**Robotic lawn mower for large gardens**

**Who and why**
- Owners of lawns up to 3,600 m² who want the grass kept short without mowing it themselves.
- The mower works alone inside a buried boundary wire and returns to its dock.

**Work**
- Sweeps an area equal to the lawn every 24 h, overlap and charging included.
- Mows for 4.5 h per charge at a mean draw of 56 W.
- Cutting height covers at least 25 to 55 mm, set from its own controls.
- Climbs 45% slopes.

**Size and handling**
- At most 780 x 600 x 340 mm, to pass gates and shrubs.
- At most 15 kg; one person carries it with one hand.
- The owner can change blades, and can clean out the dirt under the bodywork without tools.

**Safety**
- EN 50636-2-107 applies.
- Blades stand still within 2 s of the stop control, removal of the safety key, or lifting.
- Lifting is noticed before all wheels leave the lawn.
- It notices a bump at full speed and turns away.

**Environment**
- Outdoors all season: sun, rain, wet clippings, hose cleaning. IP45.

**Must fit**
- Existing dock: 29.4 V, 5 A, through two poles on the mower's centreline, 139 mm above the lawn. The mower's own supply is 25.2 V nominal.

**Making**
- 8,000 a year.
- We are a plastics moulder and garden machine assembler. This volume pays for hard moulds, but assembly stays by hand at benches.

The designer's answer:

**What the slope and the lawn ask**

I start with the hill. At the 15 kg limit on 45%, gravity pulls back with 15 x 9.81 x 0.41 = 60 N. I allow a tenth of the weight on the ground, 13 N, for rolling in grass. On wheels of 123 mm radius that is 74 N x 0.123 / 2 = 4.5 Nm each. If one wheel has to do it all in a turn, it needs 9 Nm. A bought 42 mm planetary gearmotor of 150:1, rated 6 Nm and 15 Nm peak, covers both. At 31 rpm it gives 0.4 m/s.

Without current, the gears alone may let a dead mower creep on a slope. So each motor has a spring-applied brake of 0.1 Nm on its tail, in the gap beside the packs. Each wheel must hold 60 x 0.123 / 2 = 3.7 Nm, and the brake gives 0.1 x 150 = 15 Nm there. Even with a friction of 1 the tyre slips at 74 x 0.123 = 9 Nm, so a sudden stop stays under the gears' peak. A brake takes 6 W to open, but at half voltage only 6 / 4 = 1.5 W to stay open.

Two driven wheels also steer, so the other end needs only casters. I put the drive at the rear, because weight shifts onto it when the mower climbs nose first. Front drive would lose grip just then. Driving all four wheels adds two gearmotors of 0.95 kg, and front wheels that can't swivel would scrub the turf in every turn.

A 260 mm cut at 0.4 m/s sweeps 0.26 x 0.4 x 3,600 = 374 m²/h. The run of 4.5 h needs 56 x 4.5 = 252 Wh. Two packs with cells of 2.5 Ah would hold just that, with nothing left for ageing or the way home. With cells of 3.5 Ah they hold 2 x 25.2 x 7 = 353 Wh; one such pack alone would stop after about 3 h. The dock refills 14 Ah at 5 A in 2.8 h, and I allow 3.5 h. That leaves 24 x 4.5 / 8 = 13.5 h of mowing a day, or 5,050 m². A 160 mm cut would reach only 3,110 m².

The packs are the heaviest block I can place freely. They go low, between cutter and tail, in a sump whose underside is 62 mm above the lawn. Ahead of it the housing floor steps up to 118 mm, and the cutter lives underneath. This keeps the whole mower at 705 x 526 x 300 mm.

**A cutter that gives way**

A rigid steel bar of 260 x 40 x 2 mm weighs 163 g and holds about 29 J at 2,400 rpm. Six small blades of 35 x 18 x 0.61 mm, free to swing on a disc, hold about 1 J each and fold back from a stone. Each blade pulls on its pivot with 0.0026 kg x 251² x 0.1125 m = 18 N, which a 6 mm shoulder screw in a brass insert carries easily. The blow of a stone is harder and isn't worked out; an impact test must show that screw, insert and disc survive it. The motor drives the disc directly: 0.28 Nm at 2,400 rpm is 70 W. A belt would add a second shaft and its bearings in the wettest place.

For height I could raise the whole chassis on its wheels, but then the charging contacts leave their 139 mm. So only the cutter moves. Its motor stands in a cup that slides 45 mm, from a 20 mm to a 65 mm cut. An M8 screw with 1.25 mm pitch moves it. Its helix angle is about 3°, well under the friction angle, so it holds without power. Lifting 150 N takes about 0.13 Nm in the thread and 0.1 Nm under the screw's collar, and the small gearmotor is rated 0.6 Nm.

Two rods with two tight bushes each would fight each other. I put both bushes on one rod, 28 mm apart, and give the second rod a slot that only stops rotation. The screw stands 24 mm from the guiding rod, so the guide jams only if friction exceeds 28 / (2 x 24) = 0.58. Sintered bronze on a ground rod stays far below that. A folding EPDM bellows closes the hole in the floor.

**A shell that feels**

A bumper strip with switches would need cables outside the sealed housing, and it would not notice lifting. Instead the outer shell, all but the console and the tail cover, floats on four rubber posts with ball heads. It moves 10 mm back, and 5 mm forward or sideways. Two magnetic sensors inside the housing read magnets on the shell and trip at 2 mm. At full speed 8 mm remain, which is 20 ms. The motors may not have stopped by then, so rings under the shell meet the plungers' collars and take the rest before the shell can touch a tyre.

Each post stands on a sprung plunger that rises 8 mm when the shell is lifted, and each plunger has its own switch. The ball sockets let go at 120 N each. That is more than it takes to lift one end of the mower, so the shell comes off corner by corner, with a hand holding the console down.

A hand on the carrying handle bypasses the shell, so the handle gets a switch too. It is a rocker whose bar moves 11 mm before it takes the weight. At 147 N its levers of 154.5 and 60 mm put 263 N on each pin. In the housing's 4 mm lugs that is 263 / (4 x 5) = 13 MPa, which polypropylene carries, as it yields near 25. The handle's arms see about 37 MPa, which it would not, so they are glass-filled nylon, which breaks near 100 even when moist.

Stop, key, lift and handle signals cut the motor supply as well as telling the controller. The stop bar has two magnets and two sensors, so one failed sensor or lost magnet does not disable it; a jammed bar would, so opening the lid cuts the supply too, by a magnet and switch of its own.

**One dry box**

Everything electrical except the charging contacts and the rain electrodes sits in one housing of two halves, with a 4 mm sponge cord squeezed to 3 mm. Fourteen screws stand outside the cord, so their holes need no seal. Magnets work through the closed walls wherever they can; wheel shafts, plungers and the stop bar's stems, which must pass, get lip seals. The cutter's spindle has only the seals of its motor's bearings, which the water test must prove.

The drive wheels load this box right at its seals. With all the weight on them, each pushes up with 74 N, 76 mm outside its seat: 5.6 Nm. The four flange screws, 54 mm apart in height, feel about 52 N each. Bulkheads carry the moment across the tub, to keep the flange O-rings squeezed. Polypropylene creeps under a standing load, so the water test must include a mower that has long stood on its wheels in the warm. Inside the gearbox the two bearings are only 10 mm apart, so they see about 440 and 370 N. I must confirm this with the supplier.

**Materials and making**

At 8,000 a year almost every shape is moulded, mostly with 2.4 to 3 mm walls, and with draft. The covers are ASA for the sun, except the console's lid, which is PC. The housing halves are PP, which takes up no water and so keeps its size under the seal. Glass-filled nylon goes where motors, rods and screws load small sections. The tub needs slides for its side seats. The side panels are separate from the body, so that each is pulled sideways from its own mould. Blades are stamped, hardened and ground; the disc's hub is turned, because it must run true; the caster stems are bent from 10 mm rod. Motors, packs, bearings and seals are bought.

Bench assembly starts from the open tub: casters, gearmotors and socket go in from outside, bellows, cutter motor and height drive from above, and the disc from below. Packs, board carrier and main board follow from above. The lid is built aside with its console, plugged in and screwed down. Looms lie in slotted ribs along the side walls, and the cutter's leads hang in a loop for the 45 mm stroke. On the main board each kind of lead has its own plug. Wheels and shell come last.

**Against the brief**

- Area: met by calculation, 13.5 x 374 = 5,050 m² a day against 3,600.
- 4.5 h per charge: met by calculation. Packs aged to 80% still hold 0.8 x 353 = 282 Wh. Mowing takes 252, and holding both brakes open 2 x 1.5 x 4.5 = 13.5. That leaves about 16 Wh for the way home, which is 17 min at 56 W, or 400 m. To be tested.
- Cutting height: met, 20 to 65 mm against 25 to 55. The keys for it lie under the lid, and opening that cuts the motor supply, so the cutter moves to a new height only once the lid is shut and the mower starts.
- 45% slope: torque met, 4.5 Nm against 6 rated. Grip is to be tested: it needs a friction of more than 0.45, since the casters carry part of the weight.
- Size: met, 705 x 526 x 300 mm against 780 x 600 x 340.
- Mass: not shown yet. The estimate is 13.8 kg with brakes and packs, only 8% under the 15 kg allowed; to be weighed.
- One-hand carrying: to be tested. The bar's front stands 148 mm behind the drive axle and the housing ends at 118, so fingers have 30 mm between them. With the bar 11 mm further forward they would have 19, which is snug in a glove; that is why the tail cover stands out behind the shell.
- Changing blades: met, one screw holds each.
- Cleaning without tools: to be tested, since each ball socket takes 120 N and the chassis must be held down meanwhile.
- Blades still in 2 s: to be tested. At rated torque the motor stops 0.28 x 2 / 251 = 0.0022 kg m² in that time, but braking on shorted windings fades as the disc slows.
- Lift and bump sensing, EN 50636-2-107, IP45: to be tested.
- Dock: met, contacts centred at 139 mm, and seven cells in series charge to 7 x 4.2 = 29.4 V; the contacts' wear is to be tested.

Some weak spots remain. The tail cover is fixed, so a knock there shows only in wheel current and tilt. That stays open, since the mower must notice bumps and also drives tail first: if these signals miss a knock in the tests, the tail cover must float and be sensed like the shell. Changing a pack means taking off the shell and undoing 26 screws.

One more I can't accept. Going downhill nose first, the drive wheels lose load, and a test on wet grass must show from which slope they slide. On ground steeper than that, the controller takes the mower up nose first and back down the way it came, slowly and with its blades still. Where such ground lies below it, it turns round at the top and backs down first. The margin in area must pay for that. In reverse the tail may pass the wire by 172 + 289 = 461 mm before the coils near the nose sense it, so the test must cover this too. This test holds up the release.

design.py (build123d, millimetres) builds the pieces and their assembly, and ends with product, the parts list, where each made piece names the folder of its shop programs. Its other words: bodies: what moves as one, the first standing still; joins: how the copies of a body hold; joints: a tree, each at 0 in the pose drawn; stops: copies that meet at the end of a range; loops: pins that close a linkage; couples: gears, screws, belts and cables; rolls: how it runs on the floor; springs: their two ends; cables: drawn only; order: each copy with the way it comes from, and how far; show: about six seconds of the product at work; along: threaded on before the wire is fixed; in_place: wound, tied or threaded where it sits; limbs: a latch, tab or flap that bends as part of its piece; yearly: how many are made in a year; spec: the ratings, loads, sizes and flows of such a product; drives: what moves each axis; tools: tool points with their payload; unit: two parts of one bought reducer or screw. Part 1 of 4:

FILE: design.py
"""Boundary-wire robotic mower, 3,600 m2 class. The nose points to -y; the origin lies on the lawn under the drive axle."""

import math
from functools import cache
from itertools import accumulate

from build123d import *


# ---------------------------------------------------------------- cover
WALL = 3
SEAM = 0.6  # between neighbouring covers
SKIRT_Z = 36
SKIRT_PLAN = [(0, -533), (70, -530), (130, -519), (176, -500), (210, -473), (235, -436), (251, -390), (256, -330), (251, -260), (243, -200), (231, -135)]
SKIRT_SECTION = [(-0.5, 26), (1.5, 67), (88, 117)]  # inward, height
SKIRT_ROUND = 7
BUMPER_END, BUMPER_LAP = -392, 232
BUMPER_NOTCHES = [(119, 53), (124, 47), (182, 47), (192, SKIRT_Z)]  # x, height of the lower edge
NOSE_FOOT, NOSE_LEAN, NOSE_ROUND, NOSE_BOTTOM = 72, 3.5, 9, 57
NOSE_PLAN = [(0, -522, 175), (70, -518, 174), (130, -506, 169), (169, -487, 158), (197, -462, 143), (216, -432, 131), (226, -398, 124), (223, -372, 121),
             (210, -343, 120), (194, -305, 120), (178, -268, 120), (160, -230, 120)]  # x, y, shoulder height
SHOULDER = (17, 7)  # inward, up
FRONT_DECK, REAR_DECK = 215, 250
FRONT_DECK_NOSE, FRONT_DECK_SCALE = -430, (0.7, 0.62)
FLANK_X, FLANK_FRONT, FLANK_KNEE = 177, -345, -270
WELL_X, WELL_REAR = 182, 118
DECK_WINDOW = (101, -324, 105, (70, 70, 40, 40))  # half width, front, rear, corners
ARCH_LEAN = 1
ARCH_BAND = [(-144.5, 22), (-143, 80), (-141, 130), (-135, 167), (-117, 204), (-85, 234), (-45, 255), (-1, 263), (35, 264)]
ARCH_SWELL = [0.98, 0.92, 0.74, 0.55, 0.46, 0.5, 0.6, 1, 1]  # share of the forward swell at each point of the band
ARCH_ROWS = [(263, 0, 0, 72), (262.3, 3, 2.8, 81), (260, 6, 5.2, 91), (256, 9, 7, 102), (249, 12.5, 8.3, 113), (239, 17.5, 9.2, 123), (227, 24, 10, 131),
             (211, 31, 10.7, 137), (188, 36, 11.2, 142), (155, 39, 11.6, 148), (110, 40, 12, 154), (56, 40, 12, 158), (0, 40, 12, 160)]  # x, swell forward, swell up, tail
ARCH_ROUND, TAIL_LEAN, TAIL_EDGE = 7, 3, 238
ARCH_OPENING = [(-128, 10), (-127, 70), (-125, 130), (-120, 163), (-104, 197), (-76, 225), (-39, 246), (-1, 253), (36, 249), (63, TAIL_EDGE)]
PORT = [(0, 163), (58, 163), (49, 94), (0, 94)]  # x, z of the charging port
PORT_CORNERS = (19, 27)
HOOD_ROWS = [(-545, 167, 1), (-515, 185.5, 1), (-484, 202.5, 1), (-442, 223.5, 0.97), (-400, 242, 0.89), (-360, 257, 0.78), (-320, 269.5, 0.64), (-280, 279, 0.5),
             (-240, 286, 0.37), (-190, 292, 0.24), (-130, 296, 0.125), (-60, 299, 0.045), (20, 300, 0.01), (100, 299.5, 0), (175, 297, 0)]  # y, crown, share of the front section
HOOD_FRONT = [(0, 0), (50, 2), (100, 9), (140, 20), (170, 34), (192, 53), (206, 76), (216, 103), (223, 132), (228, 162)]  # x, drop from the crown
HOOD_REAR = [(0, 0), (50, 0.7), (100, 2.8), (140, 5.5), (170, 8.5), (192, 12.5), (208, 18), (217, 33), (222, 70), (228, 130)]
HOOD_NOSE = [(0, -515), (60, -512), (110, -503), (155, -488), (188, -470), (217, -447), (242, -410)]
HOOD_SIDE = [(242, -410), (222, -374), (211, -345), (205, -318), (201, -288), (200, -250), (201, -200), (203, -130), (205, -40), (206, 45), (204, 92), (190, 118), (155, 128), (80, 135), (0, 137)]
HOOD_BROW = [(-530, 183), (-516, 179.5), (-504, 175), (-491, 168), (-474, 156), (-452, 144), (-425, 134), (-398, 129), (-366, 127)]  # y, z of the lower edge
HOOD_CREASE = [(-366, 127), (-357, 152), (-341, 179), (-319, 204), (-290, 225), (-249, 243), (-201, 256), (-153, 264), (-95, 271), (-18, 276), (60, 277.5), (170, 277.5)]
HOOD_ROUND = 3.5
DISH_FLOOR = [(0, -336), (38, -326), (68, -298), (85, -245), (91, -170), (91, -60), (88, 30), (86, 68), (72, 84), (38, 87), (0, 87)]
DISH_RIM = [(0, -412), (56, -398), (101, -356), (128, -285), (141, -190), (148, -60), (152, 42), (146, 94), (119, 115), (60, 120), (0, 121)]
DISH_Z, DISH_TILT, DISH_FOOT = 273, 4.6, 241.5  # the floor's height over the axle, its slope, end of the shaft
DISH_FLARE, DISH_LIP = [(0.4, 0.48), (0.75, 0.13)], (8, 1.6)  # share of the way to the rim and of the depth; beyond the rim and above the dome
PANEL_AT, PANEL_SLOPE = (222, -166, 100), (0.175, -0.17)  # a point of the ribbed face; its run in x along y and along z
PANEL_FRONT = [(-303, 102), (-302, 126), (-294, 148), (-279, 169), (-250, 197), (-211, 225), (-173, 245), (-134, 257), (-95, 264), (-46, 269)]
PANEL_REAR = [(-46, 269), (-75, 255.5), (-105.5, 236), (-134, 206), (-152, 170), (-163, 130), (-168, 76)]
PANEL_CORNERS = (1, 10, 6)  # tip, rear, front
GROOVE_Z, GROOVE_PITCH, GROOVES, GROOVE_W, GROOVE_DEPTH, GROOVE_MARGIN = 96, 7.7, 21, 2.8, 1, 7
INSERT_ROWS = [((225, -380, 112), (196, -296, 112)), ((217, -372, 140), (192, -292, 132)), ((211, -357, 172), (189, -281, 154)), ((204, -333, 204), (187, -258, 178)),
               ((200, -297, 232), (187, -226, 204)), ((199, -251, 251), (189, -196, 224)), ((200, -202, 264), (192, -165, 239)), ((201, -153, 272), (196, -130, 250)),
               ((202, -95, 279), (199, -90, 258)), ((203, -62, 282), (202, -58, 262))]  # outer and inner end of each straight line of the scoop
HOOD_SCREWS = [(108, -390, FRONT_DECK), (150, -215, REAR_DECK), (163, 80, REAR_DECK + 16)]
PANEL_SCREWS = [(-245, 150), (-205, 128), (-195, 200)]
INSERT_SCREWS = [(-322, 165), (-236, 228)]
BUMPER_SCREWS, FRONT_SHELF = [(162.5, -497), (222, -434.5), (235, -404)], (9, 29)  # the front shelf's half length and direction
BODY_SPRUE, HOOD_SPRUE, SPRUE_DRILL = (0, -336, 223), (0, -330.3, DISH_FOOT), 12  # where the sprues are drilled off
BEZEL_FLARE, BEZEL_DEPTH, BEZEL_WALL = 8, 10, 2.4

# ---------------------------------------------------------------- thread-forming screws and their bosses
BIG_PILOT, BIG_HOLE, BIG_BOSS = 3.3, 4.6, 9  # for 4.2 mm
SMALL_PILOT, SMALL_HOLE, SMALL_BOSS = 2.3, 3.3, 6.6  # for 2.9 mm
DRAFT, PIN_DRAFT, PIN_SEAT = 1, 0.6, 9.5  # a core pin is straight for the length of its seat
MAGNET_SEAT = 6.2  # glued
SOCKET_PLAY, SOCKET_H = 0.2, 3  # the sockets that locate a cover's bosses
GRIP_FIT = 0.1  # interference of a pressed seat in a moulding
FAR = 400

# ---------------------------------------------------------------- drive wheels: z runs outward from the tread's inner face
AXLE_Z, WHEEL_X = 123, 205
TYRE_R, TYRE_W, TREAD, SIDEWALL_R = 115, 50, 4, 104
LUGS, LUG_START, LUG_ROOT, LUG_TIP = 14, 10, 7.6, 6
LUG_ROWS = [(0, 25, 45), (0.42, 2, 25), (0.58, 25, 33)]  # share of a pitch, from, to
RIM_W, WEB_Z, WHEEL_WALL, WHEEL_RIBS = 46, 27, 3, 10
HEX_AF, HEX_PLAY, HEX_DEPTH, HUB_D = 12, 0.15, 26, 19
CAP_R, CAP_WALL, CAP_SEAT_R, CAP_BEAD = 103.4, 2.4, 102.2, 0.6
CAP_DOME = [(0, 58), (86, 55), (CAP_R, 51)]  # r, z
CAP_HOLLOW = [(0, 53), (71, 48), (90, 56.5)]
TONGUE, TONGUE_ROUND = [(-100, -53), (34, -30), (34, 30), (-100, 53)], 20
BADGE, BADGE_ROUND, BADGE_DEPTH = [(-74, -25), (14, -17), (14, 17), (-74, 25)], 7, 2.6
CAP_RIBS, CAP_RIB_PITCH, CAP_RIB_END = 45, 5.6, 67
CAP_KEY_R, CAP_CATCHES, CATCH_W, CATCH_Z = 88, 5, 24, 33.2

# ---------------------------------------------------------------- casters: z along the axle
CASTER_X, CASTER_Y, TRAIL = 128, -390, 30
CASTER_R, CASTER_W, CASTER_RIM_R, CASTER_GROOVES = 53, 40, 46, 18
STEM_D = 10

# ---------------------------------------------------------------- tail cover
TAIL_PLAN = [(0, 173), (60, 170), (115, 161), (148, 146), (165, 120), (171, 74)]
TAIL_ROWS = [(50, -12), (100, -1.5), (107, -1), (112, -5), (153, -1), (168, -3), (183, -2.5), (190, 0), (202, 0), (245, -5)]  # z, shift along y
TAIL_FRONT, TAIL_TOP, TAIL_BOTTOM = 83, (235, 233), (56, 73)  # heights at its front and at its back
GRIP = (62, 172, 225)  # the window to the handle: half width, from z, to z
TAIL_SCREWS = [(88, 88), (88, 132)]  # x, z

# ---------------------------------------------------------------- carrying handle: it rocks on the deck, and so opens a lift switch before the wheels leave the lawn
HANDLE_X, HANDLE_W, HANDLE_WALL = 90.5, 11, 2.7  # the middle and the width of its arms
HANDLE_PIVOT, HANDLE_PIN, HANDLE_LUG, HANDLE_SWING = (0, 216), (5, 12), (4, 20, 7.5), 4  # y, z; diameter, length; thickness, length, height over the pin
HANDLE_TOE, HANDLE_KNEE, HANDLE_FOOT_Y, HANDLE_SPRING = -60, 139, 104, (95, -44)
HANDLE_BAR = (68, 148, 161, 203, 217)  # half width, front, rear, bottom, top

# ---------------------------------------------------------------- console: heights from its sloping top
CONSOLE_Z, CAP_TILT, LID_TILT, CONSOLE_WALL = 275, 5.6, 3, 2.4  # its height at the seam, and the slopes before and behind it
CONSOLE_PLAN = [(0, -314), (30, -307), (55, -282), (68, -235), (73, -170), (73, -92), (67, 0), (60, 90)]
BUTTON_HALF = 66
CONSOLE_BEVEL = (12, 9)  # across, down
LID_FRONT, LID_REAR, LID_GAP, LID_SWING = -95, 28, 0.7, 1.2
BUTTON_RIDGE = [(0, 2), (8, 2.5), (14, 9), (35, 9.5), (44, 3)]  # from its front edge, height
HINGE_Y, HINGE_Z, HINGE_PIN, NECK_X, NECK_W, NECK_R, SADDLE, LID_OPEN = -110, 268.8, 4, 40, 24, (15.7, 20.2), 13.8, 95
LID_HEEL, LID_RIB_X, LID_RIB_END = (28, 184.5, 190.5), 9, 80  # the heel's reach and the angles of its two corners
LID_CATCH, STRIKER_H, CATCH_MAGNET_Z = (50, 8), 9.5, 262.2  # a magnet over a steel screw head
LID_MAGNET = (-30, 8, 251)  # over a switch on the console board, which opens with the lid
CAP_SCREWS = [(0, -275), (44, -148)]
STEM_AT, BUTTON_STEM, BUTTON_GUIDE, BUTTON_TRAVEL, BUTTON_SEAT = (54, 51), 8, 15.5, 4, 270
STEM_PLAY = 1  # lets the bar rock when one end is pressed
STEM_SEAL, PEDESTAL = (12, 3), (17, 2.5)  # diameter, height
BUTTON_MAGNET, KEY_AT, KEY_H, RAIN_AT = (28, 51), (0, 4), 26, (9, 80)  # the shut lid keeps the key in
KEYS = [(x, y) for y in (-54, -32) for x in (-22, 0, 22)]
KEY_D, KEY_GAP, MAT, MAT_BEAD = 11, 2.8, (35, -66, -20), 0.8  # half width, front, rear
LAMP_AT, LAMP_D = (11, -43), 4
CONSOLE_BOARD, CONSOLE_BOARD_Z = (39, -74, 72), 241.5  # half width, front, rear; its upper face
CONSOLE_BOARD_SCREWS = [(22, -70), (22, -14), (34, 66)]

# ---------------------------------------------------------------- chassis
SEAM_Z, FLOOR_Z, SUMP_Z, SUMP_RAMP = 164, 118, 62, (-90, -38)
TUB_PLAN, TUB_CORNERS = [(76, -440), (76, -335), (142, -280), (142, 118)], [22, 30, 30, 40]
CORD, GROOVE, LEDGE = 4, (5.1, 3), (7.6, 6)  # seal; width and depth
HOUSING_SCREWS = [(79, -443), (118, -317), (155, -245), (155, -160), (155, -75), (155, 70), (55, 131)]
BOSS_H, SMALL_BOSS_H, CEILING_PAD = 16, 9.5, 0.5
NOSE_TOP, DECK_TOP, ROOF_TOP, PLINTH_TOP = 172, 207, 238, 250
NOSE_RIB = (54, 14, 2.4)  # half length, height, thickness
ROOF_PLAN, ROOF_CORNERS = [(42, -313), (76, -262), (122, -262), (122, -122), (84, -122), (84, -60)], [36, 8, 14, 14, 8, 6]
PLINTH = (82, -82, 92)  # half width, front, rear
CASTER_TOWER = (140, 182, 27.4)  # its ends, diameter
HOUSING_HOLE, TONGUES, TONGUE_PLAY, TONGUE_DEPTH = 5, (30, (-190, 10), 40), 0.2, 6  # tongues centre the lid: x at the nose, y at the sides, x at the tail
MOTOR_SEAT_X, MOTOR_RING, MOTOR_SCREWS = 154, (28.15, 32.6), [(y, z) for y in (-31, 31) for z in (-27, 27)]
SEAT_WEB, SOCKET_SPLAY = 3, 60  # thickness; how far round the socket's ring each boss's two webs reach
BULKHEAD = (138, 3.4)  # top, and thickness at the floor
SOCKET_Y, SOCKET_Z, SOCKET_RING, SOCKET_SCREW_X = -452, 139, (13.1, 17.4), 41
SOCKET_MOUTH, SOCKET_DEPTH, SOCKET_PLATE = (26, -27, 17), 42, (74, -62)  # half width, lower and upper edge
CARRIER_Z, CARRIER_SCREWS = 141, [(58, -42), (58, 94)]
PACK, PACK_X, PACK_Y, PACK_Z = (42, 140, 72), 22.6, 40, 67
PAD = (24, 100, 3)  # squeezed to 2
COMB_X, COMB_Y, COMB_Z = 124, (-235, -135), 140  # slotted ribs that hold the looms
MAIN_BOARD, MAIN_BOARD_Z, BOARD_T = (80, -44, 96), 154, 1.6  # half width, front, rear
MAIN_BOARD_SCREWS = [(60, -28), (60, 80)]
POSTS = [(50, -392, NOSE_TOP), (125, 50, DECK_TOP)]
PLUNGER_D, SLEEVE_D, SLEEVE_L, LIFT, COLLAR, POST_BOSS, PLUNGER_SEAL = 12, 17, 17.5, 8, 3.5, 3.5, (18, 3)
PLUNGER_RING, RING_GROOVE = (12, 1.5), (2.1, 1.15)  # O-ring under each post; width and depth of a groove for this cord
BUFFER, STUD_SPACER, BALL_RISE, STUD_THREAD = (25, 20), 7, 11, 12.5
COLLAR_D, BUMP_TRAVEL, STOP_RING = 30, (5, 5, 10), (2, 4)  # the cover's way to each side, forward and back; wall of its stop rings, their height over the deck
BUMP_SENSORS, BUMP_GAP = [(0, -418, NOSE_TOP), (126, -22, DECK_TOP)], 3.5  # one at each end, so that a blow that only turns the cover is felt
LIFT_MAGNET, LIFT_GAP, HOLDER_FLANGE, BOLT_HEAD, SWITCH_T = (10, 2), 5, (22, 2), 4, 4
SENSOR_REACH, COIL_AT, ANTENNA_AT, VENT_AT = 16, (106, -276), (112, -60), (0, 105)

# ---------------------------------------------------------------- wheel gearmotors: z runs outward from the gearbox's face
GEARBOX_X, GEARBOX_D, GEARBOX_L, MOTOR_L, GEAR_RATIO = 182, 42, 58, 50, 150
BRAKE = (32, 20)  # diameter and length, on the motor's tail; it passes under the board carrier
GEARBOX_FLANGE, GEARBOX_SCREW_R, SHAFT_D, SEAL = (50, 10), 20.5, 15, (26, 7)
HOLDER_WALL = 3.5

# ---------------------------------------------------------------- caster stems
STEM_TOP, STEM_CRANK_Z, STEM_OFFSET, STEM_BEND, STEM_END = 190, 115, 40, 13, -28
BEARING, BEARING_RINGS, BEARING_BALLS, BEARING_SHOULDER = (22, 6), (13.8, 14.4), (16, 3.2), 20  # 6900: outside and width, where its rings end, the balls' circle and size; the bore behind it
STEM_WASHER, STEM_PIN = (10.1, 14, 1), 3
CASTER_HUB = (-20, 14)

# ---------------------------------------------------------------- cutter: about the disc's axis, drawn at a 45 mm cut
DISC_Y, CUT, CUT_RANGE = -195, 45, (20, 65)
BLADES, BLADE_R, CUT_R, BLADE, BLADE_PIN = 6, 105, 130, (35, 18, 0.61), 6
BLADE_PLAY, BEVEL = 1.2, 20
DISC_R, DISC_TOP, DISC_SCREW_R = 113, 57, 14
CUTTER_HUB, SET_SCREW_Z, SPINDLE_D = (38, 63, 20, 70.5), 66.5, 8  # flange, its top, boss, its top
CUP_R, CUP_Z, CUP_TOP, CUP_FLOOR, CUP_WALL, EAR_L = 42, 71, 196, 3.5, 2.5, 36
MOTOR_SCREW_R, SHIELD_SCREW_R, SHIELD_SCREWS = 20.5, 33.5, 6
DISC_INSERT, LEAD_NUT = (5.6, 8), (9.6, 12.7)  # hole and length of the melted-in M4 and M8 inserts
LEAD_GUARD, CUTTER_LEADS, LEAD_SLOT_Z = (31, 33.8, 25, 122), [(4, -5.5), (3, 5.5)], 174  # the fin's radii, half angle and top; each lead's diameter and x
BELLOWS_LIP, LIP_GAP, LIP_R, CLAMP_SCREW_R, CLAMP_SCREWS = 3.2, 2.5, (38.5, 59.7), 64, 8  # each lip is squeezed by 0.7
CUTTER_RING = (50, 1.5)  # O-ring under the motor
ROD_X, ROD_D, LEAD_X, LEAD_D, LEAD_PITCH, JOURNAL, JOURNAL_FLAT = 64, 8, 88, 8, 1.25, 6, 5.5
ROD_FIT = 0.05  # only takes out the play: the rods are shut in between two blind seats
ROD_BUSH, ROD_SLOT = (12, 8), (10, 8.3)  # outside and length of the bushes; the slot on the far rod
BASE_Z, DRUM_TOP, DRUM_WALL = FLOOR_Z + WALL + LIP_GAP, 225, 2.4
DRUM_PLAN, DRUM_FEET = (-78, 106, -49, 58), [(-55, -60), (85, -60), (-55, 69), (85, 69)]
GEAR_MODULE, GEAR_TEETH, GEAR_Z, GEAR_W, GEAR_HUB = 1, 40, 227, 6.5, 7.5
HEIGHT_MOTOR, HEIGHT_BOSS, HEIGHT_SHAFT, HEIGHT_SCREW_R, HEIGHT_FACE = (28, 71, 12), 16, (16, 12), 11, 218  # diameter, length, encoder; the shaft and its flat
HOME_AT, HOME_PIP = (-48, 20), 5.5
BELLOWS_R, BELLOWS_FOLDS, BELLOWS_WALL, FLOOR_HOLE_R = (45.5, 53), 5, 1.2, 55.5
SHIELD = [(26, CUP_Z - LIP_GAP), (108, CUP_Z - LIP_GAP), (137, 58), (141.4, 47), (141.5, CUT - 4)]  # r, z of its upper face
SHIELD_MOUTH, SHIELD_RIBS = [(118, CUT + 9), (133, CUT - 5)], 12  # x, z: front and rear are open above the blades, and skirts guard the sides


# ================================================================ drawing aids
def slope(degrees):
    return math.tan(math.radians(degrees))


def both(half):
    """A half outline that starts on the centre line, with its mirror image before it."""
    return [(-p[0], *p[1:]) for p in half[:0:-1]] + list(half)


def pair(places):
    return [(side * p[0], *p[1:]) for p in places for side in (1, -1)]


def ways(points, k):
    """The directions in which a line of points arrives at and leaves its point k."""
    return [(Vector(points[i + 1]) - Vector(points[i])).normalized() for i in (k - 1, k) if 0 <= i < len(points) - 1]


def beside(points, by):
    """A line of points in a plane, moved to its left."""
    moved = []
    for k, p in enumerate(points):
        normals = [Vector(-w.Y, w.X) for w in ways(points, k)]
        n = sum(normals, Vector())
        moved.append(tuple(Vector(p) + n * (by / n.dot(normals[0])))[:2])
    return moved


def inward(net, by):
    """A net of points on a surface, moved square to it."""
    moved = []
    for i, row in enumerate(net):
        moved.append([])
        for j, p in enumerate(row):
            along = sum(ways([r[j] for r in net], i), Vector())
            normals = [w.cross(along).normalized() for w in ways(row, j)]
            n = sum(normals, Vector())
            moved[-1].append(Vector(p) + n * (by / n.dot(normals[0])))
    return moved


def corner(a, b, c, radius, count=4):
    """Points on the arc that rounds the corner b."""
    a, b, c = Vector(a), Vector(b), Vector(c)
    u, v = (a - b).normalized(), (c - b).normalized()
    half = math.acos(u.dot(v)) / 2
    centre = b + (u + v).normalized() * (radius / math.sin(half))
    first, last = (b + w * (radius / math.tan(half)) - centre for w in (u, v))
    turn = math.pi - 2 * half
    return [centre + (first * math.sin(turn * (1 - t)) + last * math.sin(turn * t)) / math.sin(turn) for t in (k / (count - 1) for k in range(count))]


def curve(points, like=None, closed=False):
    """A spline; splines of one loft share the spacing of the line "like"."""
    like = [Vector(p) for p in like or points]
    steps = [(b - a).length for a, b in zip(like, like[1:] + like[:closed])]
    return Edge.make_spline([Vector(p) for p in points], periodic=closed, parameters=[0, *accumulate(steps)])


def loop(*parts):
    """A closed wire of curves and points, with straight lines between them."""
    ends = [(p @ 0, p @ 1) if isinstance(p, Edge) else (Vector(p),) * 2 for p in parts]
    edges = []
    for k, p in enumerate(parts):
        a, b = ends[k][1], ends[(k + 1) % len(parts)][0]
        edges += [p] * isinstance(p, Edge) + ([Edge.make_line(a, b)] if (a - b).length > 1e-6 else [])
    return Wire(edges)


def rounded(points, radii):
    """A closed wire through corners, each with its radius."""
    radii = radii if isinstance(radii, (list, tuple)) else [radii] * len(points)
    return loop(*(Edge.make_three_point_arc(*corner(points[k - 1], p, points[(k + 1) % len(points)], r, 3)) if r else p for k, (p, r) in enumerate(zip(points, radii))))


def grown(points, by):
    """The corners of an anticlockwise outline, moved outward."""
    return beside([points[-1], *points, points[0]], -by)[1:-1]


def across(outline, x0=-FAR, x1=FAR):
    """A side outline (y, z) drawn out along x."""
    return Solid.extrude(Face(Plane.YZ.offset(x0) * outline), (x1 - x0, 0, 0))


def lengthwise(outline, y0, y1):
    """A front outline (x, z) drawn out along y."""
    return Solid.extrude(Face(Plane.XZ.offset(-y0) * outline), (0, y1 - y0, 0))


def upright(outline, z0, z1):
    return Solid.extrude(Face(Pos(0, 0, z0) * outline), (0, 0, z1 - z0))


def drafted(points, radii, z0, z1, by=0.0, draft=DRAFT):
    """A rounded outline that stands on z0, grown by "by", and narrows toward z1."""
    radii = radii if isinstance(radii, (list, tuple)) else [radii] * len(points)
    turns = [math.copysign(1, (Vector(p) - Vector(points[k - 1])).cross(Vector(points[(k + 1) % len(points)]) - Vector(p)).Z) for k, p in enumerate(points)]
    levels = ((z0, by), (z1, by - abs(z1 - z0) * slope(draft)))
    return Solid.make_loft([Pos(0, 0, z) * rounded(grown(points, g), [r and max(r + g * t, 0.3) for r, t in zip(radii, turns)]) for z, g in levels], True)


def oblong(x0, x1, y0, y1):
    return [(x0, y0), (x1, y0), (x1, y1), (x0, y1)]


def block(x0, x1, y0, y1, z0, z1):
    return Solid.make_box(abs(x1 - x0), abs(y1 - y0), abs(z1 - z0), Plane((min(x0, x1), min(y0, y1), min(z0, z1))))


def peg(a, b, d, draft=0.0):
    """A round pin from a to b, d across at b; with draft it is thicker at its root a."""
    a, b = Vector(a), Vector(b)
    plane, length = Plane(a, z_dir=b - a), (b - a).length
    return Solid.make_cone(d / 2 + length * slope(draft), d / 2, length, plane) if draft else Solid.make_cylinder(d / 2, length, plane)


def turned(profile, radii=0):
    """A profile (r, z) revolved about z."""
    return Solid.revolve(Face(Plane.XZ * rounded(profile, radii)), 360, Axis.Z)


def cut(*shapes):
    add(list(shapes), mode=Mode.SUBTRACT)


def keep(shape):
    add(shape, mode=Mode.INTERSECT)


def common(a, b):
    return Compound((a & b).solids())


def banded(stations, radius, inset):
    """A wall that runs round the nose. Each station lists its section from the floor up; the second corner is rounded."""
    net = inward(stations, inset)
    net = [[Vector(r[0].X, r[0].Y, s[0][2] - inset), *corner(*r[:3], radius - inset), *r[2:-1], Vector(r[-1].X, r[-1].Y, s[-1][2] - inset)] for r, s in zip(net, stations)]
    rails = [loop(curve(rail, [s[0] for s in stations])) for rail in zip(*net)]
    bands = [rails[:2], rails[1:5], *(rails[k:k + 2] for k in range(4, len(rails) - 1))]
    return Solid(Shell([Face(rails[0]), Face(rails[-1]), *(f for band in bands for f in Shell.make_loft(band, len(band) == 2).faces())]))


def pilot(mouth, way, d, depth, seat=PIN_SEAT, draft=PIN_DRAFT):
    """A cored hole with a lead-in at its mouth."""
    wall = [(d / 2, seat), (d / 2 - (depth - seat) * slope(draft), depth)] if depth > seat + 1 else [(d / 2, depth)]
    return Plane(mouth, z_dir=way).location * turned([(0, -0.5), (d / 2 + 0.9, -0.5), (d / 2, 0.4), *wall, (0, depth)])


def ring(r0, r1, z0, z1):
    return turned([(r0, z0), (r1, z0), (r1, z1), (r0, z1)])


def rib(a, b, z0, z1, thickness, draft=PIN_DRAFT):
    """A rib from a to b in plan, rooted at z0."""
    return drafted(beside([a, b], -thickness / 2) + beside([a, b], thickness / 2)[::-1], 0, z0, z1, 0, draft)


def whole(half):
    """The corners or radii of a symmetric plan, anticlockwise, from those of its +x side."""
    return list(half) + [(-p[0], p[1]) if isinstance(p, tuple) else p for p in half[::-1]]


def polar(r, degrees):
    return r * math.cos(math.radians(degrees)), r * math.sin(math.radians(degrees))


UP, DOWN = (0, 0, 1), (0, 0, -1)


# ================================================================ floating cover
@cache
def skirt_form(inset):
    return banded([list(s) for s in zip(*([(*p, z) for p in beside(both(SKIRT_PLAN), u)] for u, z in SKIRT_SECTION))], SKIRT_ROUND, inset)


@cache
def nose_form(inset):
    rows, stations = both(NOSE_PLAN), []
    plan = [r[:2] for r in rows]
    for k, (x, y, top) in enumerate(rows):
        lean = lambda z: (z - NOSE_FOOT) * slope(NOSE_LEAN)
        wall = [(*beside(plan, u)[k], z) for u, z in ((lean(NOSE_BOTTOM - 8), NOSE_BOTTOM - 8), (lean(top), top), (lean(top) + SHOULDER[0], top + SHOULDER[1]))]
        stations.append(wall + [(x * FRONT_DECK_SCALE[0], FRONT_DECK_NOSE + (y - NOSE_PLAN[0][1]) * FRONT_DECK_SCALE[1], FRONT_DECK)])
    return banded(stations, NOSE_ROUND, inset)


@cache
def arch_form(inset):
    """Both mudguards and the tail between them."""
    net, floor, n = [], ARCH_BAND[0][1], len(ARCH_BAND)
    normals = [Vector(q) - Vector(p) for p, q in zip(ARCH_BAND, beside(ARCH_BAND, 1))]
    leaning = lambda x, z: x * (1 - (z - SKIRT_Z) * slope(ARCH_LEAN) / ARCH_ROWS[0][0])
    for x, forward, up, tail in both(ARCH_ROWS[::-1]):
        side = [(y + m.X * forward * share, z + m.Y * up * (z > floor)) for (y, z), m, share in zip(ARCH_BAND, normals, ARCH_SWELL)]
        top = side[-1][1]
        foot = (tail + (top - floor) * slope(TAIL_LEAN), floor)
        side += [tuple(p)[:2] for p in corner(side[-1], (tail, top), foot, ARCH_ROUND + inset, 5)] + [foot]
        net.append([(leaning(x, z), y, z) for y, z in side])
    like, net = net[0], inward(net, inset)
    for k, side in ((0, -1), (-1, 1)):
        net[k] = [Vector(side * (leaning(ARCH_ROWS[0][0], p.Z) - inset), p.Y, p.Z) for p in net[k]]
    return Solid.make_loft([loop(curve(r[:n + 1], like[:n + 1]), curve(r[n:n + 5], like[n:n + 5]), r[-1]) for r in net])


def flank_x(z):
    return FLANK_X - (z - NOSE_FOOT) * slope(DRAFT)


def flank_form(inset):
    """The wall behind the side panels and the deck under the hood."""
    side = beside([(FLANK_FRONT - 3, 80), (FLANK_FRONT, FRONT_DECK + 4), (FLANK_KNEE, REAR_DECK), (0, REAR_DECK)], -inset)
    front = [(s * (flank_x(z) - inset), z) for s, z in ((-1, 60), (1, 60), (1, 300), (-1, 300))]
    return common(across(loop(*side, (0, side[0][1]))), lengthwise(loop(*front), -FAR, FAR))


@cache
def body_form(inset):
    with BuildPart() as form:
        add(skirt_form(inset))
        keep(block(-FAR, FAR, BUMPER_END + inset, 0, 0, FAR))
        add(nose_form(inset))
        add(flank_form(inset))
        add(arch_form(inset))
        cut(drafted(oblong(-WELL_X, WELL_X, -200, WELL_REAR), 30, REAR_DECK - inset, 300, inset, -2))
        add([peg((x, y, REAR_DECK - 5), (x, y, z - inset), 16 - 2 * inset, 2) for x, y, z in pair(HOOD_SCREWS[2:])])  # towers under the hood's tail
    return form.part


def port_outline(by=0.0):
    corners = [PORT[2], PORT[1], *pair([PORT[1]])[1:], *pair([PORT[2]])[1:]]
    return rounded(grown(corners, by), [PORT_CORNERS[k] + by for k in (1, 0, 0, 1)])


def under_body(up=0.0):
    """All that lies below the body's lower edge."""
    edge = [*beside(ARCH_OPENING, up)[:-1], (ARCH_OPENING[-1][0], TAIL_EDGE + up)]
    arch = across(loop(curve(edge), (FAR, TAIL_EDGE + up), (FAR, 0)))
    return [arch.cut(block(-WELL_X - 7, WELL_X + 7, -100, 100, TAIL_EDGE + up + 3, FAR)), block(-BUMPER_LAP - up, BUMPER_LAP + up, BUMPER_END - 5, BUMPER_END + 8, 0, NOSE_BOTTOM + up),
            across(loop((-600, -20), (FAR, -20), (FAR, SKIRT_Z + up), (BUMPER_END - 2, SKIRT_Z + up), (BUMPER_END - 4, NOSE_BOTTOM + up), (-600, NOSE_BOTTOM + up)))]


def deck_window():
    half, front, rear, radii = DECK_WINDOW
    return upright(rounded(oblong(-half, half, front, rear), radii), FRONT_DECK - 20, FAR)


def side_holes():
    return [peg((s * (FLANK_X - 12), y, z), (s * FAR, y, z), BIG_HOLE) for y, z in PANEL_SCREWS + INSERT_SCREWS for s in (1, -1)]


def sprue_hole(x, y, z):
    return peg((x, y, z - 8), (x, y, FAR), SPRUE_DRILL)


def boss_socket(seat, way):
    """Takes the end of a boss of the hood or a side cover."""
    r = (BIG_BOSS - 1) / 2 + SOCKET_PLAY
    return Plane(seat, z_dir=way).location * turned([(r, -1), (r + 2.1, -1), (r + 1.9, SOCKET_H), (r + 0.9, SOCKET_H), (r + 0.1, SOCKET_H - 1.2)])


def stop_ring(x, y, z, deck):
    """Hangs round a post, and meets its plunger's collar at the end of the cover's travel."""
    (side, forward, back), (wall, gap), r = BUMP_TRAVEL, STOP_RING, COLLAR_D / 2 + 0.05
    plan = oblong(x - r - side, x + r + side, y - r - back, y + r + forward)
    return drafted(plan, r + side - 1, z + gap, deck - 1, wall, -PIN_DRAFT).cut(drafted(plan, r + side - 1, z + gap - 0.01, deck, 0, PIN_DRAFT))


def cover_deck(z):
    """The cover's deck above the chassis's deck at z."""
    return FRONT_DECK if z == NOSE_TOP else REAR_DECK


@cache
def body_moulding():
    with BuildPart() as body:
        add(body_form(0))
        cut(body_form(WALL))
        for below in under_body():
            cut(below)
        cut(deck_window(), lengthwise(port_outline(), -560, -505), *side_holes())
        cut(*(peg((x, y, z - 5), (x, y, z + 2), BIG_HOLE) for x, y, z in pair(HOOD_SCREWS)))
        cut(*(peg((x, y, cover_deck(z) - 5), (x, y, cover_deck(z) + 2), 18) for x, y, z in pair(POSTS)))  # ball sockets
        add([stop_ring(x, y, z, cover_deck(z)) for x, y, z in pair(POSTS)])
        add([boss_socket(seat, UP) for seat in pair(HOOD_SCREWS[1:2])])
        add([boss_socket((s * flank_x(z), y, z), (s, 0, 0)) for y, z in PANEL_SCREWS[::2] + INSERT_SCREWS for s in (1, -1)])
        front, a, b, along = (Vector(p) for p in (*BUMPER_SCREWS, polar(*FRONT_SHELF)))
        for ends in ((front - along, front + along), (a + (a - b).normalized() * 9, b + (b - a).normalized() * 7)):  # shelves for the bumper
            line = [tuple(p)[:2] for p in ends]
            for side in (1, -1):
                shelf = [(side * x, y) for x, y in beside(line, -3.6) + beside(line, 18)[::-1]][::side]
                add(drafted(shelf, 3, NOSE_BOTTOM, NOSE_BOTTOM + WALL).cut(nose_form(WALL / 2)))
        cut(*(peg((x, y, NOSE_BOTTOM - 1), (x, y, NOSE_BOTTOM + WALL + 1), SMALL_HOLE) for x, y in pair(BUMPER_SCREWS)))
        for x, y, z in BUMP_SENSORS:  # posts for the bump magnets
            foot = (x, y, z + BUMP_GAP)
            add(peg((x, y, cover_deck(z) - 1), foot, 9.6, 0.6))
            cut(pilot(foot, UP, MAGNET_SEAT, 3), peg(foot, (x, y, cover_deck(z) - WALL), 4.4, PIN_DRAFT))
    return body.part


@cache
def make_body():
    with BuildPart() as body:
        add(body_moulding())
        cut(sprue_hole(*BODY_SPRUE))
    return body.part


def under_bumper(up=0.0):
    edge = [(x, z + up) for x, z in BUMPER_NOTCHES + [(FAR, SKIRT_Z)]]
    return lengthwise(loop(*pair(edge)[1::2][::-1], *edge, (FAR, 0), (-FAR, 0)), -600, -300)


@cache
def make_bumper():
    with BuildPart() as bumper:
        add(skirt_form(0))
        cut(skirt_form(WALL))
        keep(block(-FAR, FAR, -600, BUMPER_END - SEAM, 0, 100))
        cut(nose_form(-SEAM / 2))
        cut(under_bumper())
        for x, y in pair(BUMPER_SCREWS):
            add(common(peg((x, y, 80), (x, y, NOSE_BOTTOM + WALL), SMALL_BOSS - 0.6, 0.6), skirt_form(WALL / 2)))
            cut(pilot((x, y, NOSE_BOTTOM + WALL), UP, SMALL_PILOT, 8, 2))
    return bumper.part


@cache
def dome_form(inset):
    net = [[(x, y, crown - drop) for x, drop in both([(b[0] + (a[0] - b[0]) * share, b[1] + (a[1] - b[1]) * share) for a, b in zip(HOOD_FRONT, HOOD_REAR)])] for y, crown, share in HOOD_ROWS]
    even = lambda rows, count: [[edge @ (k / count) for k in range(count + 1)] for edge in map(curve, rows)]
    net = list(zip(*even(zip(*even(net, 30)), 20)))
    dome = Face.make_surface_from_array_of_points(inward(net, -inset), tol=0.05, min_deg=3, max_deg=3)
    foot = lambda p: Vector(math.copysign(HOOD_FRONT[-1][0] + 6 - inset, p.X), HOOD_ROWS[-(p.Y > 0)][0], -20)
    feet = [Edge.make_line(foot(e @ 0), foot(e @ 1)) for e in dome.edges()]
    return Solid(Shell([dome, Face(Wire(feet)), *(Face.make_surface_from_curves(e, f) for e, f in zip(dome.edges(), feet))])).fix()


def hood_plan(inset):
    nose, side = both(HOOD_NOSE), both(HOOD_SIDE[::-1])[::-1]
    levels = []
    for z in (100, 320):
        ring = grown(nose + side[1:-1], -inset - (z - 230) * slope(0.7))
        levels.append(Pos(0, 0, z) * loop(curve(ring[:len(nose)], nose), curve(ring[len(nose) - 1:] + ring[:1], side)))
    return Solid.make_loft(levels, True)


def ring_of(half, by, height):
    """A closed, symmetric spline through a half outline that runs from nose to tail, grown by "by"."""
    side, steps = beside(both(half) + pair(half[-2:-1])[1:], -by)[len(half) - 1:-1], [math.dist(a, b) for a, b in zip(DISH_FLOOR, DISH_FLOOR[1:])]
    side = [(x, y, height(x, y)) for x, y in side]
    return Wire([Edge.make_spline([Vector(s * x, y, z) for x, y, z in side], [Vector(s, 0), Vector(-s, 0)], parameters=[0, *accumulate(steps)], scale=False) for s in (1, -1)])


@cache
def dome_z(x, y):
    return max(p.Z for p, _ in dome_form(0).find_intersection_points(Axis((x, y, 0), UP)))


@cache
def dish_form(by):
    """The hollow that flares round the console, and the shaft under it."""
    floor = lambda x, y: DISH_Z + y * slope(DISH_TILT) - 0.7 * by
    between = lambda share: [(a[0] + (b[0] - a[0]) * share, a[1] + (b[1] - a[1]) * share) for a, b in zip(DISH_FLOOR, DISH_RIM)]
    flare = [ring_of(between(share), 0, lambda x, y: dome_z(x, y) + (floor(x, y) + 0.7 * by - dome_z(x, y)) * deep - by) for share, deep in DISH_FLARE]
    rings = [ring_of(DISH_FLOOR, by - 1.4, lambda x, y: DISH_FOOT - 12), ring_of(DISH_FLOOR, by, floor), *flare, ring_of(DISH_RIM, DISH_LIP[0], lambda x, y: dome_z(x, y) + DISH_LIP[1] - by),
             ring_of(DISH_RIM, DISH_LIP[0] + 4, lambda x, y: 330)]
    return Solid(Shell([Face(rings[0]), Face(rings[-1]), *(f for band in (rings[:2], rings[1:-1], rings[-2:]) for f in Shell.make_loft(band, len(band) == 2).faces())]))


def under_hood(up=0.0):
    """All that lies below the hood's outer edge."""
    edge = [beside(line, up) for line in (HOOD_BROW, HOOD_CREASE)]
    edge[0][-1] = edge[1][0] = (HOOD_CREASE[0][0] - up, HOOD_CREASE[0][1] + up)
    return across(loop(curve(edge[0]), curve(edge[1]), (edge[1][-1][0], 0), (edge[0][0][0], 0))).cut(block(-118, 118, -358, 108, 190, FAR))


def under_dish(up=0.0):
    """All that lies below the shaft, which steps up over the plinth."""
    low, high = DISH_FOOT + up, PLINTH_TOP + 4 + up
    return across(loop((-360, 180), (110, 180), (110, high), (PLINTH[1] - 12, high), (PLINTH[1] - 50, low), (-360, low)), -120, 120)


@cache
def hood_form(inset):
    with BuildPart() as form:
        add(dome_form(inset))
        keep(hood_plan(inset))
    return form.part


def hood_rolls():
    """What is taken off to roll the hood's edge, along the brow and round the sides and tail."""
    rolls, form = [], hood_form(0)
    for edge in (e for e in form.edges() if e.length > 300 and (e @ 0.5).Z > 170):
        faces, sections = [f for f in form.faces() if edge in f.edges()], []
        count = int(edge.length / 9)
        for p in (p for p in (edge @ (k / count) for k in range(count + 1)) if p.Z > 105):
            a, b = (f.normal_at(p) for f in faces)
            out, side, half = (a + b).normalized(), (a - b).normalized(), math.acos(a.dot(b)) / 2
            deep = HOOD_ROUND * half / 2
            ends = [p + side * (s * 2.2 * deep / math.tan(half)) - out * (1.5 * deep) for s in (1, -1)]
            sections.append(loop(Edge.make_three_point_arc(ends[0], p - out * deep, ends[1]), p + out * 3))
        rolls.append(Solid.make_loft(sections))
    return rolls


@cache
def hood_moulding():
    with BuildPart() as hood:
        add(hood_form(0))
        cut(dish_form(0))
        cut(hood_form(WALL).cut(dish_form(WALL)))
        cut(under_hood())
        cut(under_dish())
        cut(*hood_rolls())
        for x, y, z in pair(HOOD_SCREWS):
            add(common(peg((x, y, z + 50), (x, y, z), BIG_BOSS - 1, 0.6), dome_form(WALL / 2)))
            cut(common(pilot((x, y, z), UP, BIG_PILOT, 50), dome_form(WALL - 0.5)))
    return hood.part


@cache
def make_hood():
    with BuildPart() as hood:
        add(hood_moulding())
        cut(sprue_hole(*HOOD_SPRUE))
    return hood.part


PANEL = Plane(PANEL_AT, x_dir=(PANEL_SLOPE[0], 1, 0), z_dir=(1, -PANEL_SLOPE[0], -PANEL_SLOPE[1]))


def panel_x(y, z):
    return PANEL_AT[0] + PANEL_SLOPE[0] * (y - PANEL_AT[1]) + PANEL_SLOPE[1] * (z - PANEL_AT[2])


def panel_slab(depth0, depth1):
    return PANEL * block(-250, 250, -100, 250, -depth0, -depth1)


def side_boss(y, z, behind, behind_hole):
    """A screw boss from a side cover's back to the body's flank."""
    foot = (flank_x(z) + 0.1, y, z)
    add(common(peg((foot[0] + 45, y, z), foot, BIG_BOSS - 1, 0.6), behind))
    cut(common(pilot(foot, (1, 0, 0), BIG_PILOT, 45), behind_hole))


def panel_outline():
    front, rear = PANEL_FRONT, PANEL_REAR
    tip, heel, toe = (corner(*three, r, 3) for three, r in zip(((front[-2], rear[0], rear[1]), (rear[-2], rear[-1], front[0]), (rear[-1], front[0], front[1])), PANEL_CORNERS))
    return loop(curve([toe[2], *front[1:-1], tip[0]]), Edge.make_three_point_arc(*tip), curve([tip[2], *rear[1:-1], heel[0]]), Edge.make_three_point_arc(*heel), Edge.make_three_point_arc(*toe))


@cache
def make_left_panel():
    with BuildPart() as panel:
        add(across(panel_outline(), 100, FAR))
        keep(panel_slab(0, WALL))
        field = across(loop(curve(beside(PANEL_FRONT, -GROOVE_MARGIN)), (-56, 80)), 100, FAR)
        for k in range(GROOVES):
            z = GROOVE_Z + k * GROOVE_PITCH
            vee = [(panel_x(-320, z + dz) + dx, -320, z + dz) for dx, dz in ((GROOVE_DEPTH, -GROOVE_W), (-GROOVE_DEPTH, 0), (GROOVE_DEPTH, GROOVE_W))]
            start = -320 + max(0, 2 - k) * 45  # the lowest two stop short of the shelf
            groove = Solid.extrude(Face(loop(*vee)), Vector(PANEL_SLOPE[0], 1, 0) * 280).moved(Pos(Vector(PANEL_SLOPE[0], 1, 0) * (start + 320)))
            cut(common(groove, field))
        for y, z in PANEL_SCREWS:
            side_boss(y, z, panel_slab(2, 60), panel_slab(WALL - 0.3, 60))
    return panel.part


def make_right_panel():
    with BuildPart() as panel:
        add(make_left_panel())
        mirror(about=Plane.YZ, mode=Mode.REPLACE)
    return panel.part


def scoop_slab(x0, x1):
    rails = [[(x + dx, y, z) for x, y, z in rail] for rail in zip(*INSERT_ROWS) for dx in (x0, x1)]
    return Solid.make_loft([loop(a, b, d, c) for a, b, c, d in zip(*rails)])


@cache
def make_left_insert():
    with BuildPart() as insert:
        add(scoop_slab(0, -WALL))
        keep(across(loop(curve(beside(HOOD_CREASE, -SEAM)), (HOOD_CREASE[-1][0], HOOD_CREASE[0][1] - 1), (HOOD_CREASE[0][0] + SEAM, HOOD_CREASE[0][1] - 1))))
        cut(across(loop(curve(beside(PANEL_FRONT, SEAM)), (-56, 300), (FAR, 300), (FAR, 80))))
        for y, z in INSERT_SCREWS:
            side_boss(y, z, scoop_slab(-WALL / 2, -60), scoop_slab(0.5 - WALL, -60))
    return insert.part


def make_right_insert():
    with BuildPart() as insert:
        add(make_left_insert())
        mirror(about=Plane.YZ, mode=Mode.REPLACE)
    return insert.part


def port_funnel(by, depth=BEZEL_DEPTH):
    """The flared mouth of the charging port, square to the nose's wall."""
    lean = Vector(0, 1, slope(NOSE_LEAN))
    levels = [(-4, by + 1.5), (depth, by - BEZEL_FLARE)]
    front = lambda z: NOSE_PLAN[0][1] + (z - NOSE_FOOT) * slope(NOSE_LEAN)
    face = Plane((0, front(0), 0), x_dir=(1, 0, 0), z_dir=(0, -1, lean.Z))
    return Solid.make_loft([Pos(0, y, 0) * (face * port_outline(g)) for y, g in levels], True)


@cache
def make_bezel():
    with BuildPart() as bezel:
        add(lengthwise(port_outline(-0.15), -540, -500))
        keep(nose_form(0))
        cut(nose_form(WALL + 0.05))
        add(common(lengthwise(port_outline(4), -540, -500), nose_form(WALL + 0.02)).cut(nose_form(WALL + 1.6)))  # welding flange
        add(common(port_funnel(BEZEL_WALL), nose_form(WALL + 0.8)))
        cut(port_funnel(-0.6).moved(Pos(0, 0.01, 0)))
    return bezel.part


# ================================================================ drive wheels
def round_about(shape, count, start=0.0):
    return [shape.moved(Rot(0, 0, start + k * 360 / count)) for k in range(count)]


@cache
def make_tyre():
    rim, half, lean = TYRE_R - TREAD, TYRE_W / 2, TYRE_W / 2 * slope(2)
    with BuildPart() as tyre:
        add(turned([(rim, 0), (TYRE_R - lean, 0), (TYRE_R, half), (TYRE_R - lean, TYRE_W), (SIDEWALL_R + 0.2, TYRE_W), (SIDEWALL_R, RIM_W), (rim - RIM_W * slope(0.6), RIM_W)], [0, 1, 0, 2, 0, 0, 0]))
        for share, z0, z1 in LUG_ROWS:
            ends = [Pos(0, 0, z) * rounded([(TYRE_R - 2, -LUG_ROOT / 2 + g), (AXLE_Z - 0.03 - 2 * g, -LUG_TIP / 2 + g), (AXLE_Z - 0.03 - 2 * g, LUG_TIP / 2 - g), (TYRE_R - 2, LUG_ROOT / 2 - g)], [0, 1, 1, 0])
                    for z, g in ((z, abs(z - half) * slope(DRAFT)) for z in (z0, z1))]
            add(round_about(Solid.make_loft(ends, True), LUGS, LUG_START + share * 360 / LUGS))
    return tyre.part


def hexagon(across_flats, z0, z1):
    return upright(loop(*(polar(across_flats / math.sqrt(3), 60 * k) for k in range(6))), z0, z1)

def catch_windows():
    """Windows in the dish, through which the mould forms the ledges that hold the cap."""
    return round_about(drafted(oblong(CAP_SEAT_R - 5, CAP_SEAT_R + CAP_BEAD, -CATCH_W / 2 - 1, CATCH_W / 2 + 1), 0, WEB_Z - 1, CATCH_Z), CAP_CATCHES)


@cache
def make_wheel():
    """Dish, rim and hub under the tyre."""
    rim, w, seat, floor = TYRE_R - TREAD, WHEEL_WALL, CAP_SEAT_R, WEB_Z + WHEEL_WALL
    with BuildPart() as wheel:
        add(turned([(3.3, floor), (seat + CAP_BEAD, floor), (seat + CAP_BEAD + 0.15, RIM_W), (rim - RIM_W * slope(0.6), RIM_W), (rim, 0), (rim - 2.4, 0),
                    (rim - 3.1, RIM_W - w), (seat + 2.9, RIM_W - w), (seat + 2.7, WEB_Z), (HUB_D / 2 + 0.3, WEB_Z), (HUB_D / 2, 0), (3.3, 0)]))
        ledge = turned([(seat + 1.2, CATCH_Z), (seat, CATCH_Z), (seat + 0.06, RIM_W - 2), (seat + 1.2, RIM_W - 0.4)])
        cut(*catch_windows())
        add(round_about(common(ledge, drafted(oblong(0, rim, -CATCH_W / 2, CATCH_W / 2), 0, floor, RIM_W)), CAP_CATCHES))
        add(turned([(29.6, -9), (31.4, -9), (31.8, WEB_Z + 1), (29.2, WEB_Z + 1)]))  # grass labyrinth
        spoke = rib((HUB_D / 2 - 1, 0), (rim - 1.5, 0), RIM_W - 2, 3, 2.4).cut(peg((0, 0, WEB_Z + 1), (0, 0, RIM_W), 2 * seat + 3.6))
        add(round_about(spoke, WHEEL_RIBS, 180 / WHEEL_RIBS))
        cut(hexagon(HEX_AF + HEX_PLAY, 0, HEX_DEPTH), turned([(0, -1), (HEX_AF * 0.7, -1), (HEX_AF / 2 - 0.5, 2), (0, 2)]))
        cut(peg((-CAP_KEY_R, 0, WEB_Z - 1), (-CAP_KEY_R, 0, floor + 1), 3.9))
    return wheel.part


def cap_dome(down):
    (_, top), ridge, edge = CAP_DOME
    arc = Edge.make_tangent_arc((0, top - down), (1, 0), (ridge[0], ridge[1] - down))
    return Solid.revolve(Face(Plane.XZ * loop(arc, (edge[0], edge[1] - down), (edge[0] + 0.45, 20), (0, 20))), 360, Axis.Z)


def cap_hollows(down):
    """The C-shaped hollow round the tongue, and the badge field in the tongue."""
    (_, centre), floor, edge = CAP_HOLLOW
    hollow = turned([(0, centre - down), (floor[0], floor[1] - down), (edge[0], edge[1] - down), (edge[0], 70), (0, 70)])
    return [hollow.cut(drafted(TONGUE, [0, TONGUE_ROUND, TONGUE_ROUND, 0], 35, 75, 3 - down, 10)), drafted(BADGE, BADGE_ROUND, 40, 70, down - 3, -12).cut(cap_dome(down + BADGE_DEPTH))]


def cap_room(wall):
    with BuildPart() as room:
        add(cap_dome(wall))
        keep(peg((0, 0, 10), (0, 0, 70), 2 * (CAP_SEAT_R - wall) - 1, 0.6))
        cut(*cap_hollows(wall))
    return room.part


@cache
def make_hub_cap():
    seat, foot = CAP_SEAT_R - 0.15, WEB_Z + WHEEL_WALL + 0.4
    (_, centre), floor, _ = CAP_HOLLOW
    with BuildPart() as cap:
        add(cap_dome(0))
        cut(*cap_hollows(0))
        cut(turned([(0, 0), (0, foot), (seat - 0.4, foot), (seat + CAP_BEAD, foot + 2), (seat + CAP_BEAD, CATCH_Z - 0.1), (seat, CATCH_Z - 0.1), (seat + 0.05, RIM_W), (CAP_R + 5, RIM_W), (CAP_R + 5, 0)]))
        add(common(drafted(BADGE, BADGE_ROUND - 3, 48, 62, -3.6, 12), cap_dome(BADGE_DEPTH - 1.1)))
        rise = lambda r: centre + (floor[1] - centre) * r / floor[0]
        rib = Solid.make_loft([loop((r, -w, rise(r) - 0.3), (r, w, rise(r) - 0.3), (r, 0, rise(r) + 0.9)) for r, w in ((28, 1), (CAP_RIB_END, 1.5))], True)
        add([rib.moved(Rot(0, 0, (k - CAP_RIBS // 2) * CAP_RIB_PITCH)) for k in range(CAP_RIBS)])
        cut(cap_room(CAP_WALL))
        add(peg((-CAP_KEY_R, 0, CAP_DOME[1][1] - 2), (-CAP_KEY_R, 0, WEB_Z), 3.6, PIN_DRAFT))  # keys the cap to the wheel
    return cap.part


# ================================================================ casters
def bearing_bore(mouth, way, depth):
    """A bearing's seat with its lead-in and shoulder, and the bore behind it."""
    (outside, width), r = BEARING, BEARING_SHOULDER / 2
    seat = (outside - GRIP_FIT) / 2
    return Plane(mouth, z_dir=way).location * turned([(0, -0.5), (seat + 1, -0.5), (seat + 0.1, 0.4), (seat, width / 2 - 0.5), (seat, width), (r, width), (r - (depth - width) * slope(PIN_DRAFT), depth), (0, depth)])


@cache
def make_caster_wheel():
    """Open toward its stem."""
    half, (z0, z1), bore, r = CASTER_W / 2, CASTER_HUB, BEARING[0] / 2, CASTER_RIM_R
    with BuildPart() as wheel:
        add(turned([(0, z0), (r - 0.4, z0), (r, half), (r - 2.4, half), (r - 3.3, z0 + 3), (bore + 2.9, z0 + 3), (bore + 2.5, z1), (0, z1)]))
        add(round_about(rib((bore + 2, 0), (r - 2, 0), z0 + 2, z1 - 2, 2.2), 6))
        cut(*(bearing_bore((0, 0, z), way, (z1 - z0) / 2) for z, way in ((z0, UP), (z1, DOWN))))
    return wheel.part


@cache
def make_caster_tyre():
    half, r = CASTER_W / 2, CASTER_RIM_R
    crown = Edge.make_three_point_arc((CASTER_R - 3, -half), (CASTER_R, 0), (CASTER_R - 3, half))
    with BuildPart() as tyre:
        add(Solid.revolve(Face(Plane.XZ * loop(crown, (r, half), (r - 0.4, -half))), 360, Axis.Z))
        for side in (1, -1):  # tread grooves
            groove = Solid.make_loft([loop((CASTER_R - deep, -w, z), (CASTER_R + 1, -w, z), (CASTER_R + 1, w, z), (CASTER_R - deep, w, z)) for z, deep, w in ((side * 3, 1.2, 0.7), (side * (half + 1), 4.4, 1.2))], True)
            cut(*round_about(groove, CASTER_GROOVES))
    return tyre.part


STEM_PATH = [(0, 0, STEM_TOP), (0, 0, STEM_CRANK_Z), (-STEM_OFFSET, 0, STEM_CRANK_Z), (-STEM_OFFSET, TRAIL, CASTER_R), (-STEM_END, TRAIL, CASTER_R)]
PIN_GAP = STEM_WASHER[2] + STEM_PIN / 2
SWIVEL_PINS = (CASTER_TOWER[0] - PIN_GAP, CASTER_TOWER[1] + PIN_GAP + 0.3)  # heights
AXLE_PINS = (CASTER_HUB[0] - PIN_GAP - 0.15, CASTER_HUB[1] + PIN_GAP + 0.15)  # along the caster wheel's z, which points to -x


@cache
def make_caster_stem():
    with BuildPart() as stem:
        with BuildLine():
            FilletPolyline(*STEM_PATH, radius=STEM_BEND)
        with BuildSketch(Plane.XY.offset(STEM_TOP)):
            Circle(STEM_D / 2)
        sweep()
        chamfer([e for f in stem.faces().filter_by(GeomType.PLANE) for e in f.edges()], 0.5)
        cut(*(peg((0, -STEM_D, z), (0, STEM_D, z), STEM_PIN) for z in SWIVEL_PINS))
        cut(*(peg((-z, TRAIL - STEM_D, CASTER_R), (-z, TRAIL + STEM_D, CASTER_R), STEM_PIN) for z in AXLE_PINS))
    return stem.part


# ================================================================ gearmotor holder
HOLDER_FOOT = MOTOR_SEAT_X - GEARBOX_X


@cache
def make_motor_holder():
    """Carries a gearmotor and its shaft seal."""
    w, bore, tube, nose = HOLDER_WALL, GEARBOX_FLANGE[0] / 2 + 0.15, MOTOR_RING[0] - 0.45, SEAL[0] / 2
    (wide, high), ear = MOTOR_SCREWS[-1], 8
    with BuildPart() as holder:
        add(drafted(oblong(-wide - ear, wide + ear, -high - ear, high + ear), ear, HOLDER_FOOT, HOLDER_FOOT + w))
        add(turned([(0, HOLDER_FOOT - 7), (tube - 0.4, HOLDER_FOOT - 7), (tube, HOLDER_FOOT - 6), (tube + 0.06, HOLDER_FOOT), (tube + 0.6, HOLDER_FOOT), (tube - 0.1, 20), (tube - 2, 20),
                    (tube - 2.2, w), (nose + 3.2, w), (nose + 3, 12), (0, 12)]))
        for y, z in MOTOR_SCREWS:
            way = Vector(y, z).normalized()
            add(rib(tuple(way * tube)[:2], tuple(way * (tube + 6))[:2], HOLDER_FOOT + 1, -10, 2.4))
        cut(turned([(0, HOLDER_FOOT - 8), (bore + 0.9, HOLDER_FOOT - 8), (bore + 0.3, HOLDER_FOOT - 6), (bore, 0), (nose + 0.05, 0), (nose + 0.05, 2.2), (nose - 2, 2.2), (nose - 2, 4), (nose - 0.02, 4), (nose - 0.02, 11.4), (nose + 0.5, 13), (0, 13)]))
        cut(*(peg((y, z, HOLDER_FOOT - 1), (y, z, HOLDER_FOOT + w + 1), BIG_HOLE) for y, z in MOTOR_SCREWS))
        cut(*round_about(peg((GEARBOX_SCREW_R, 0, -1), (GEARBOX_SCREW_R, 0, w + 1), 4.4), 4, 45))
    return holder.part


# ================================================================ chassis
def housing_plan(z0, z1, by, draft=DRAFT):
    """The housing's outline, grown by "by" at the seam, and narrowing away from it."""
    return drafted(whole(TUB_PLAN), whole(TUB_CORNERS), z0, z1, by + abs(z0 - SEAM_Z) * slope(draft), draft)
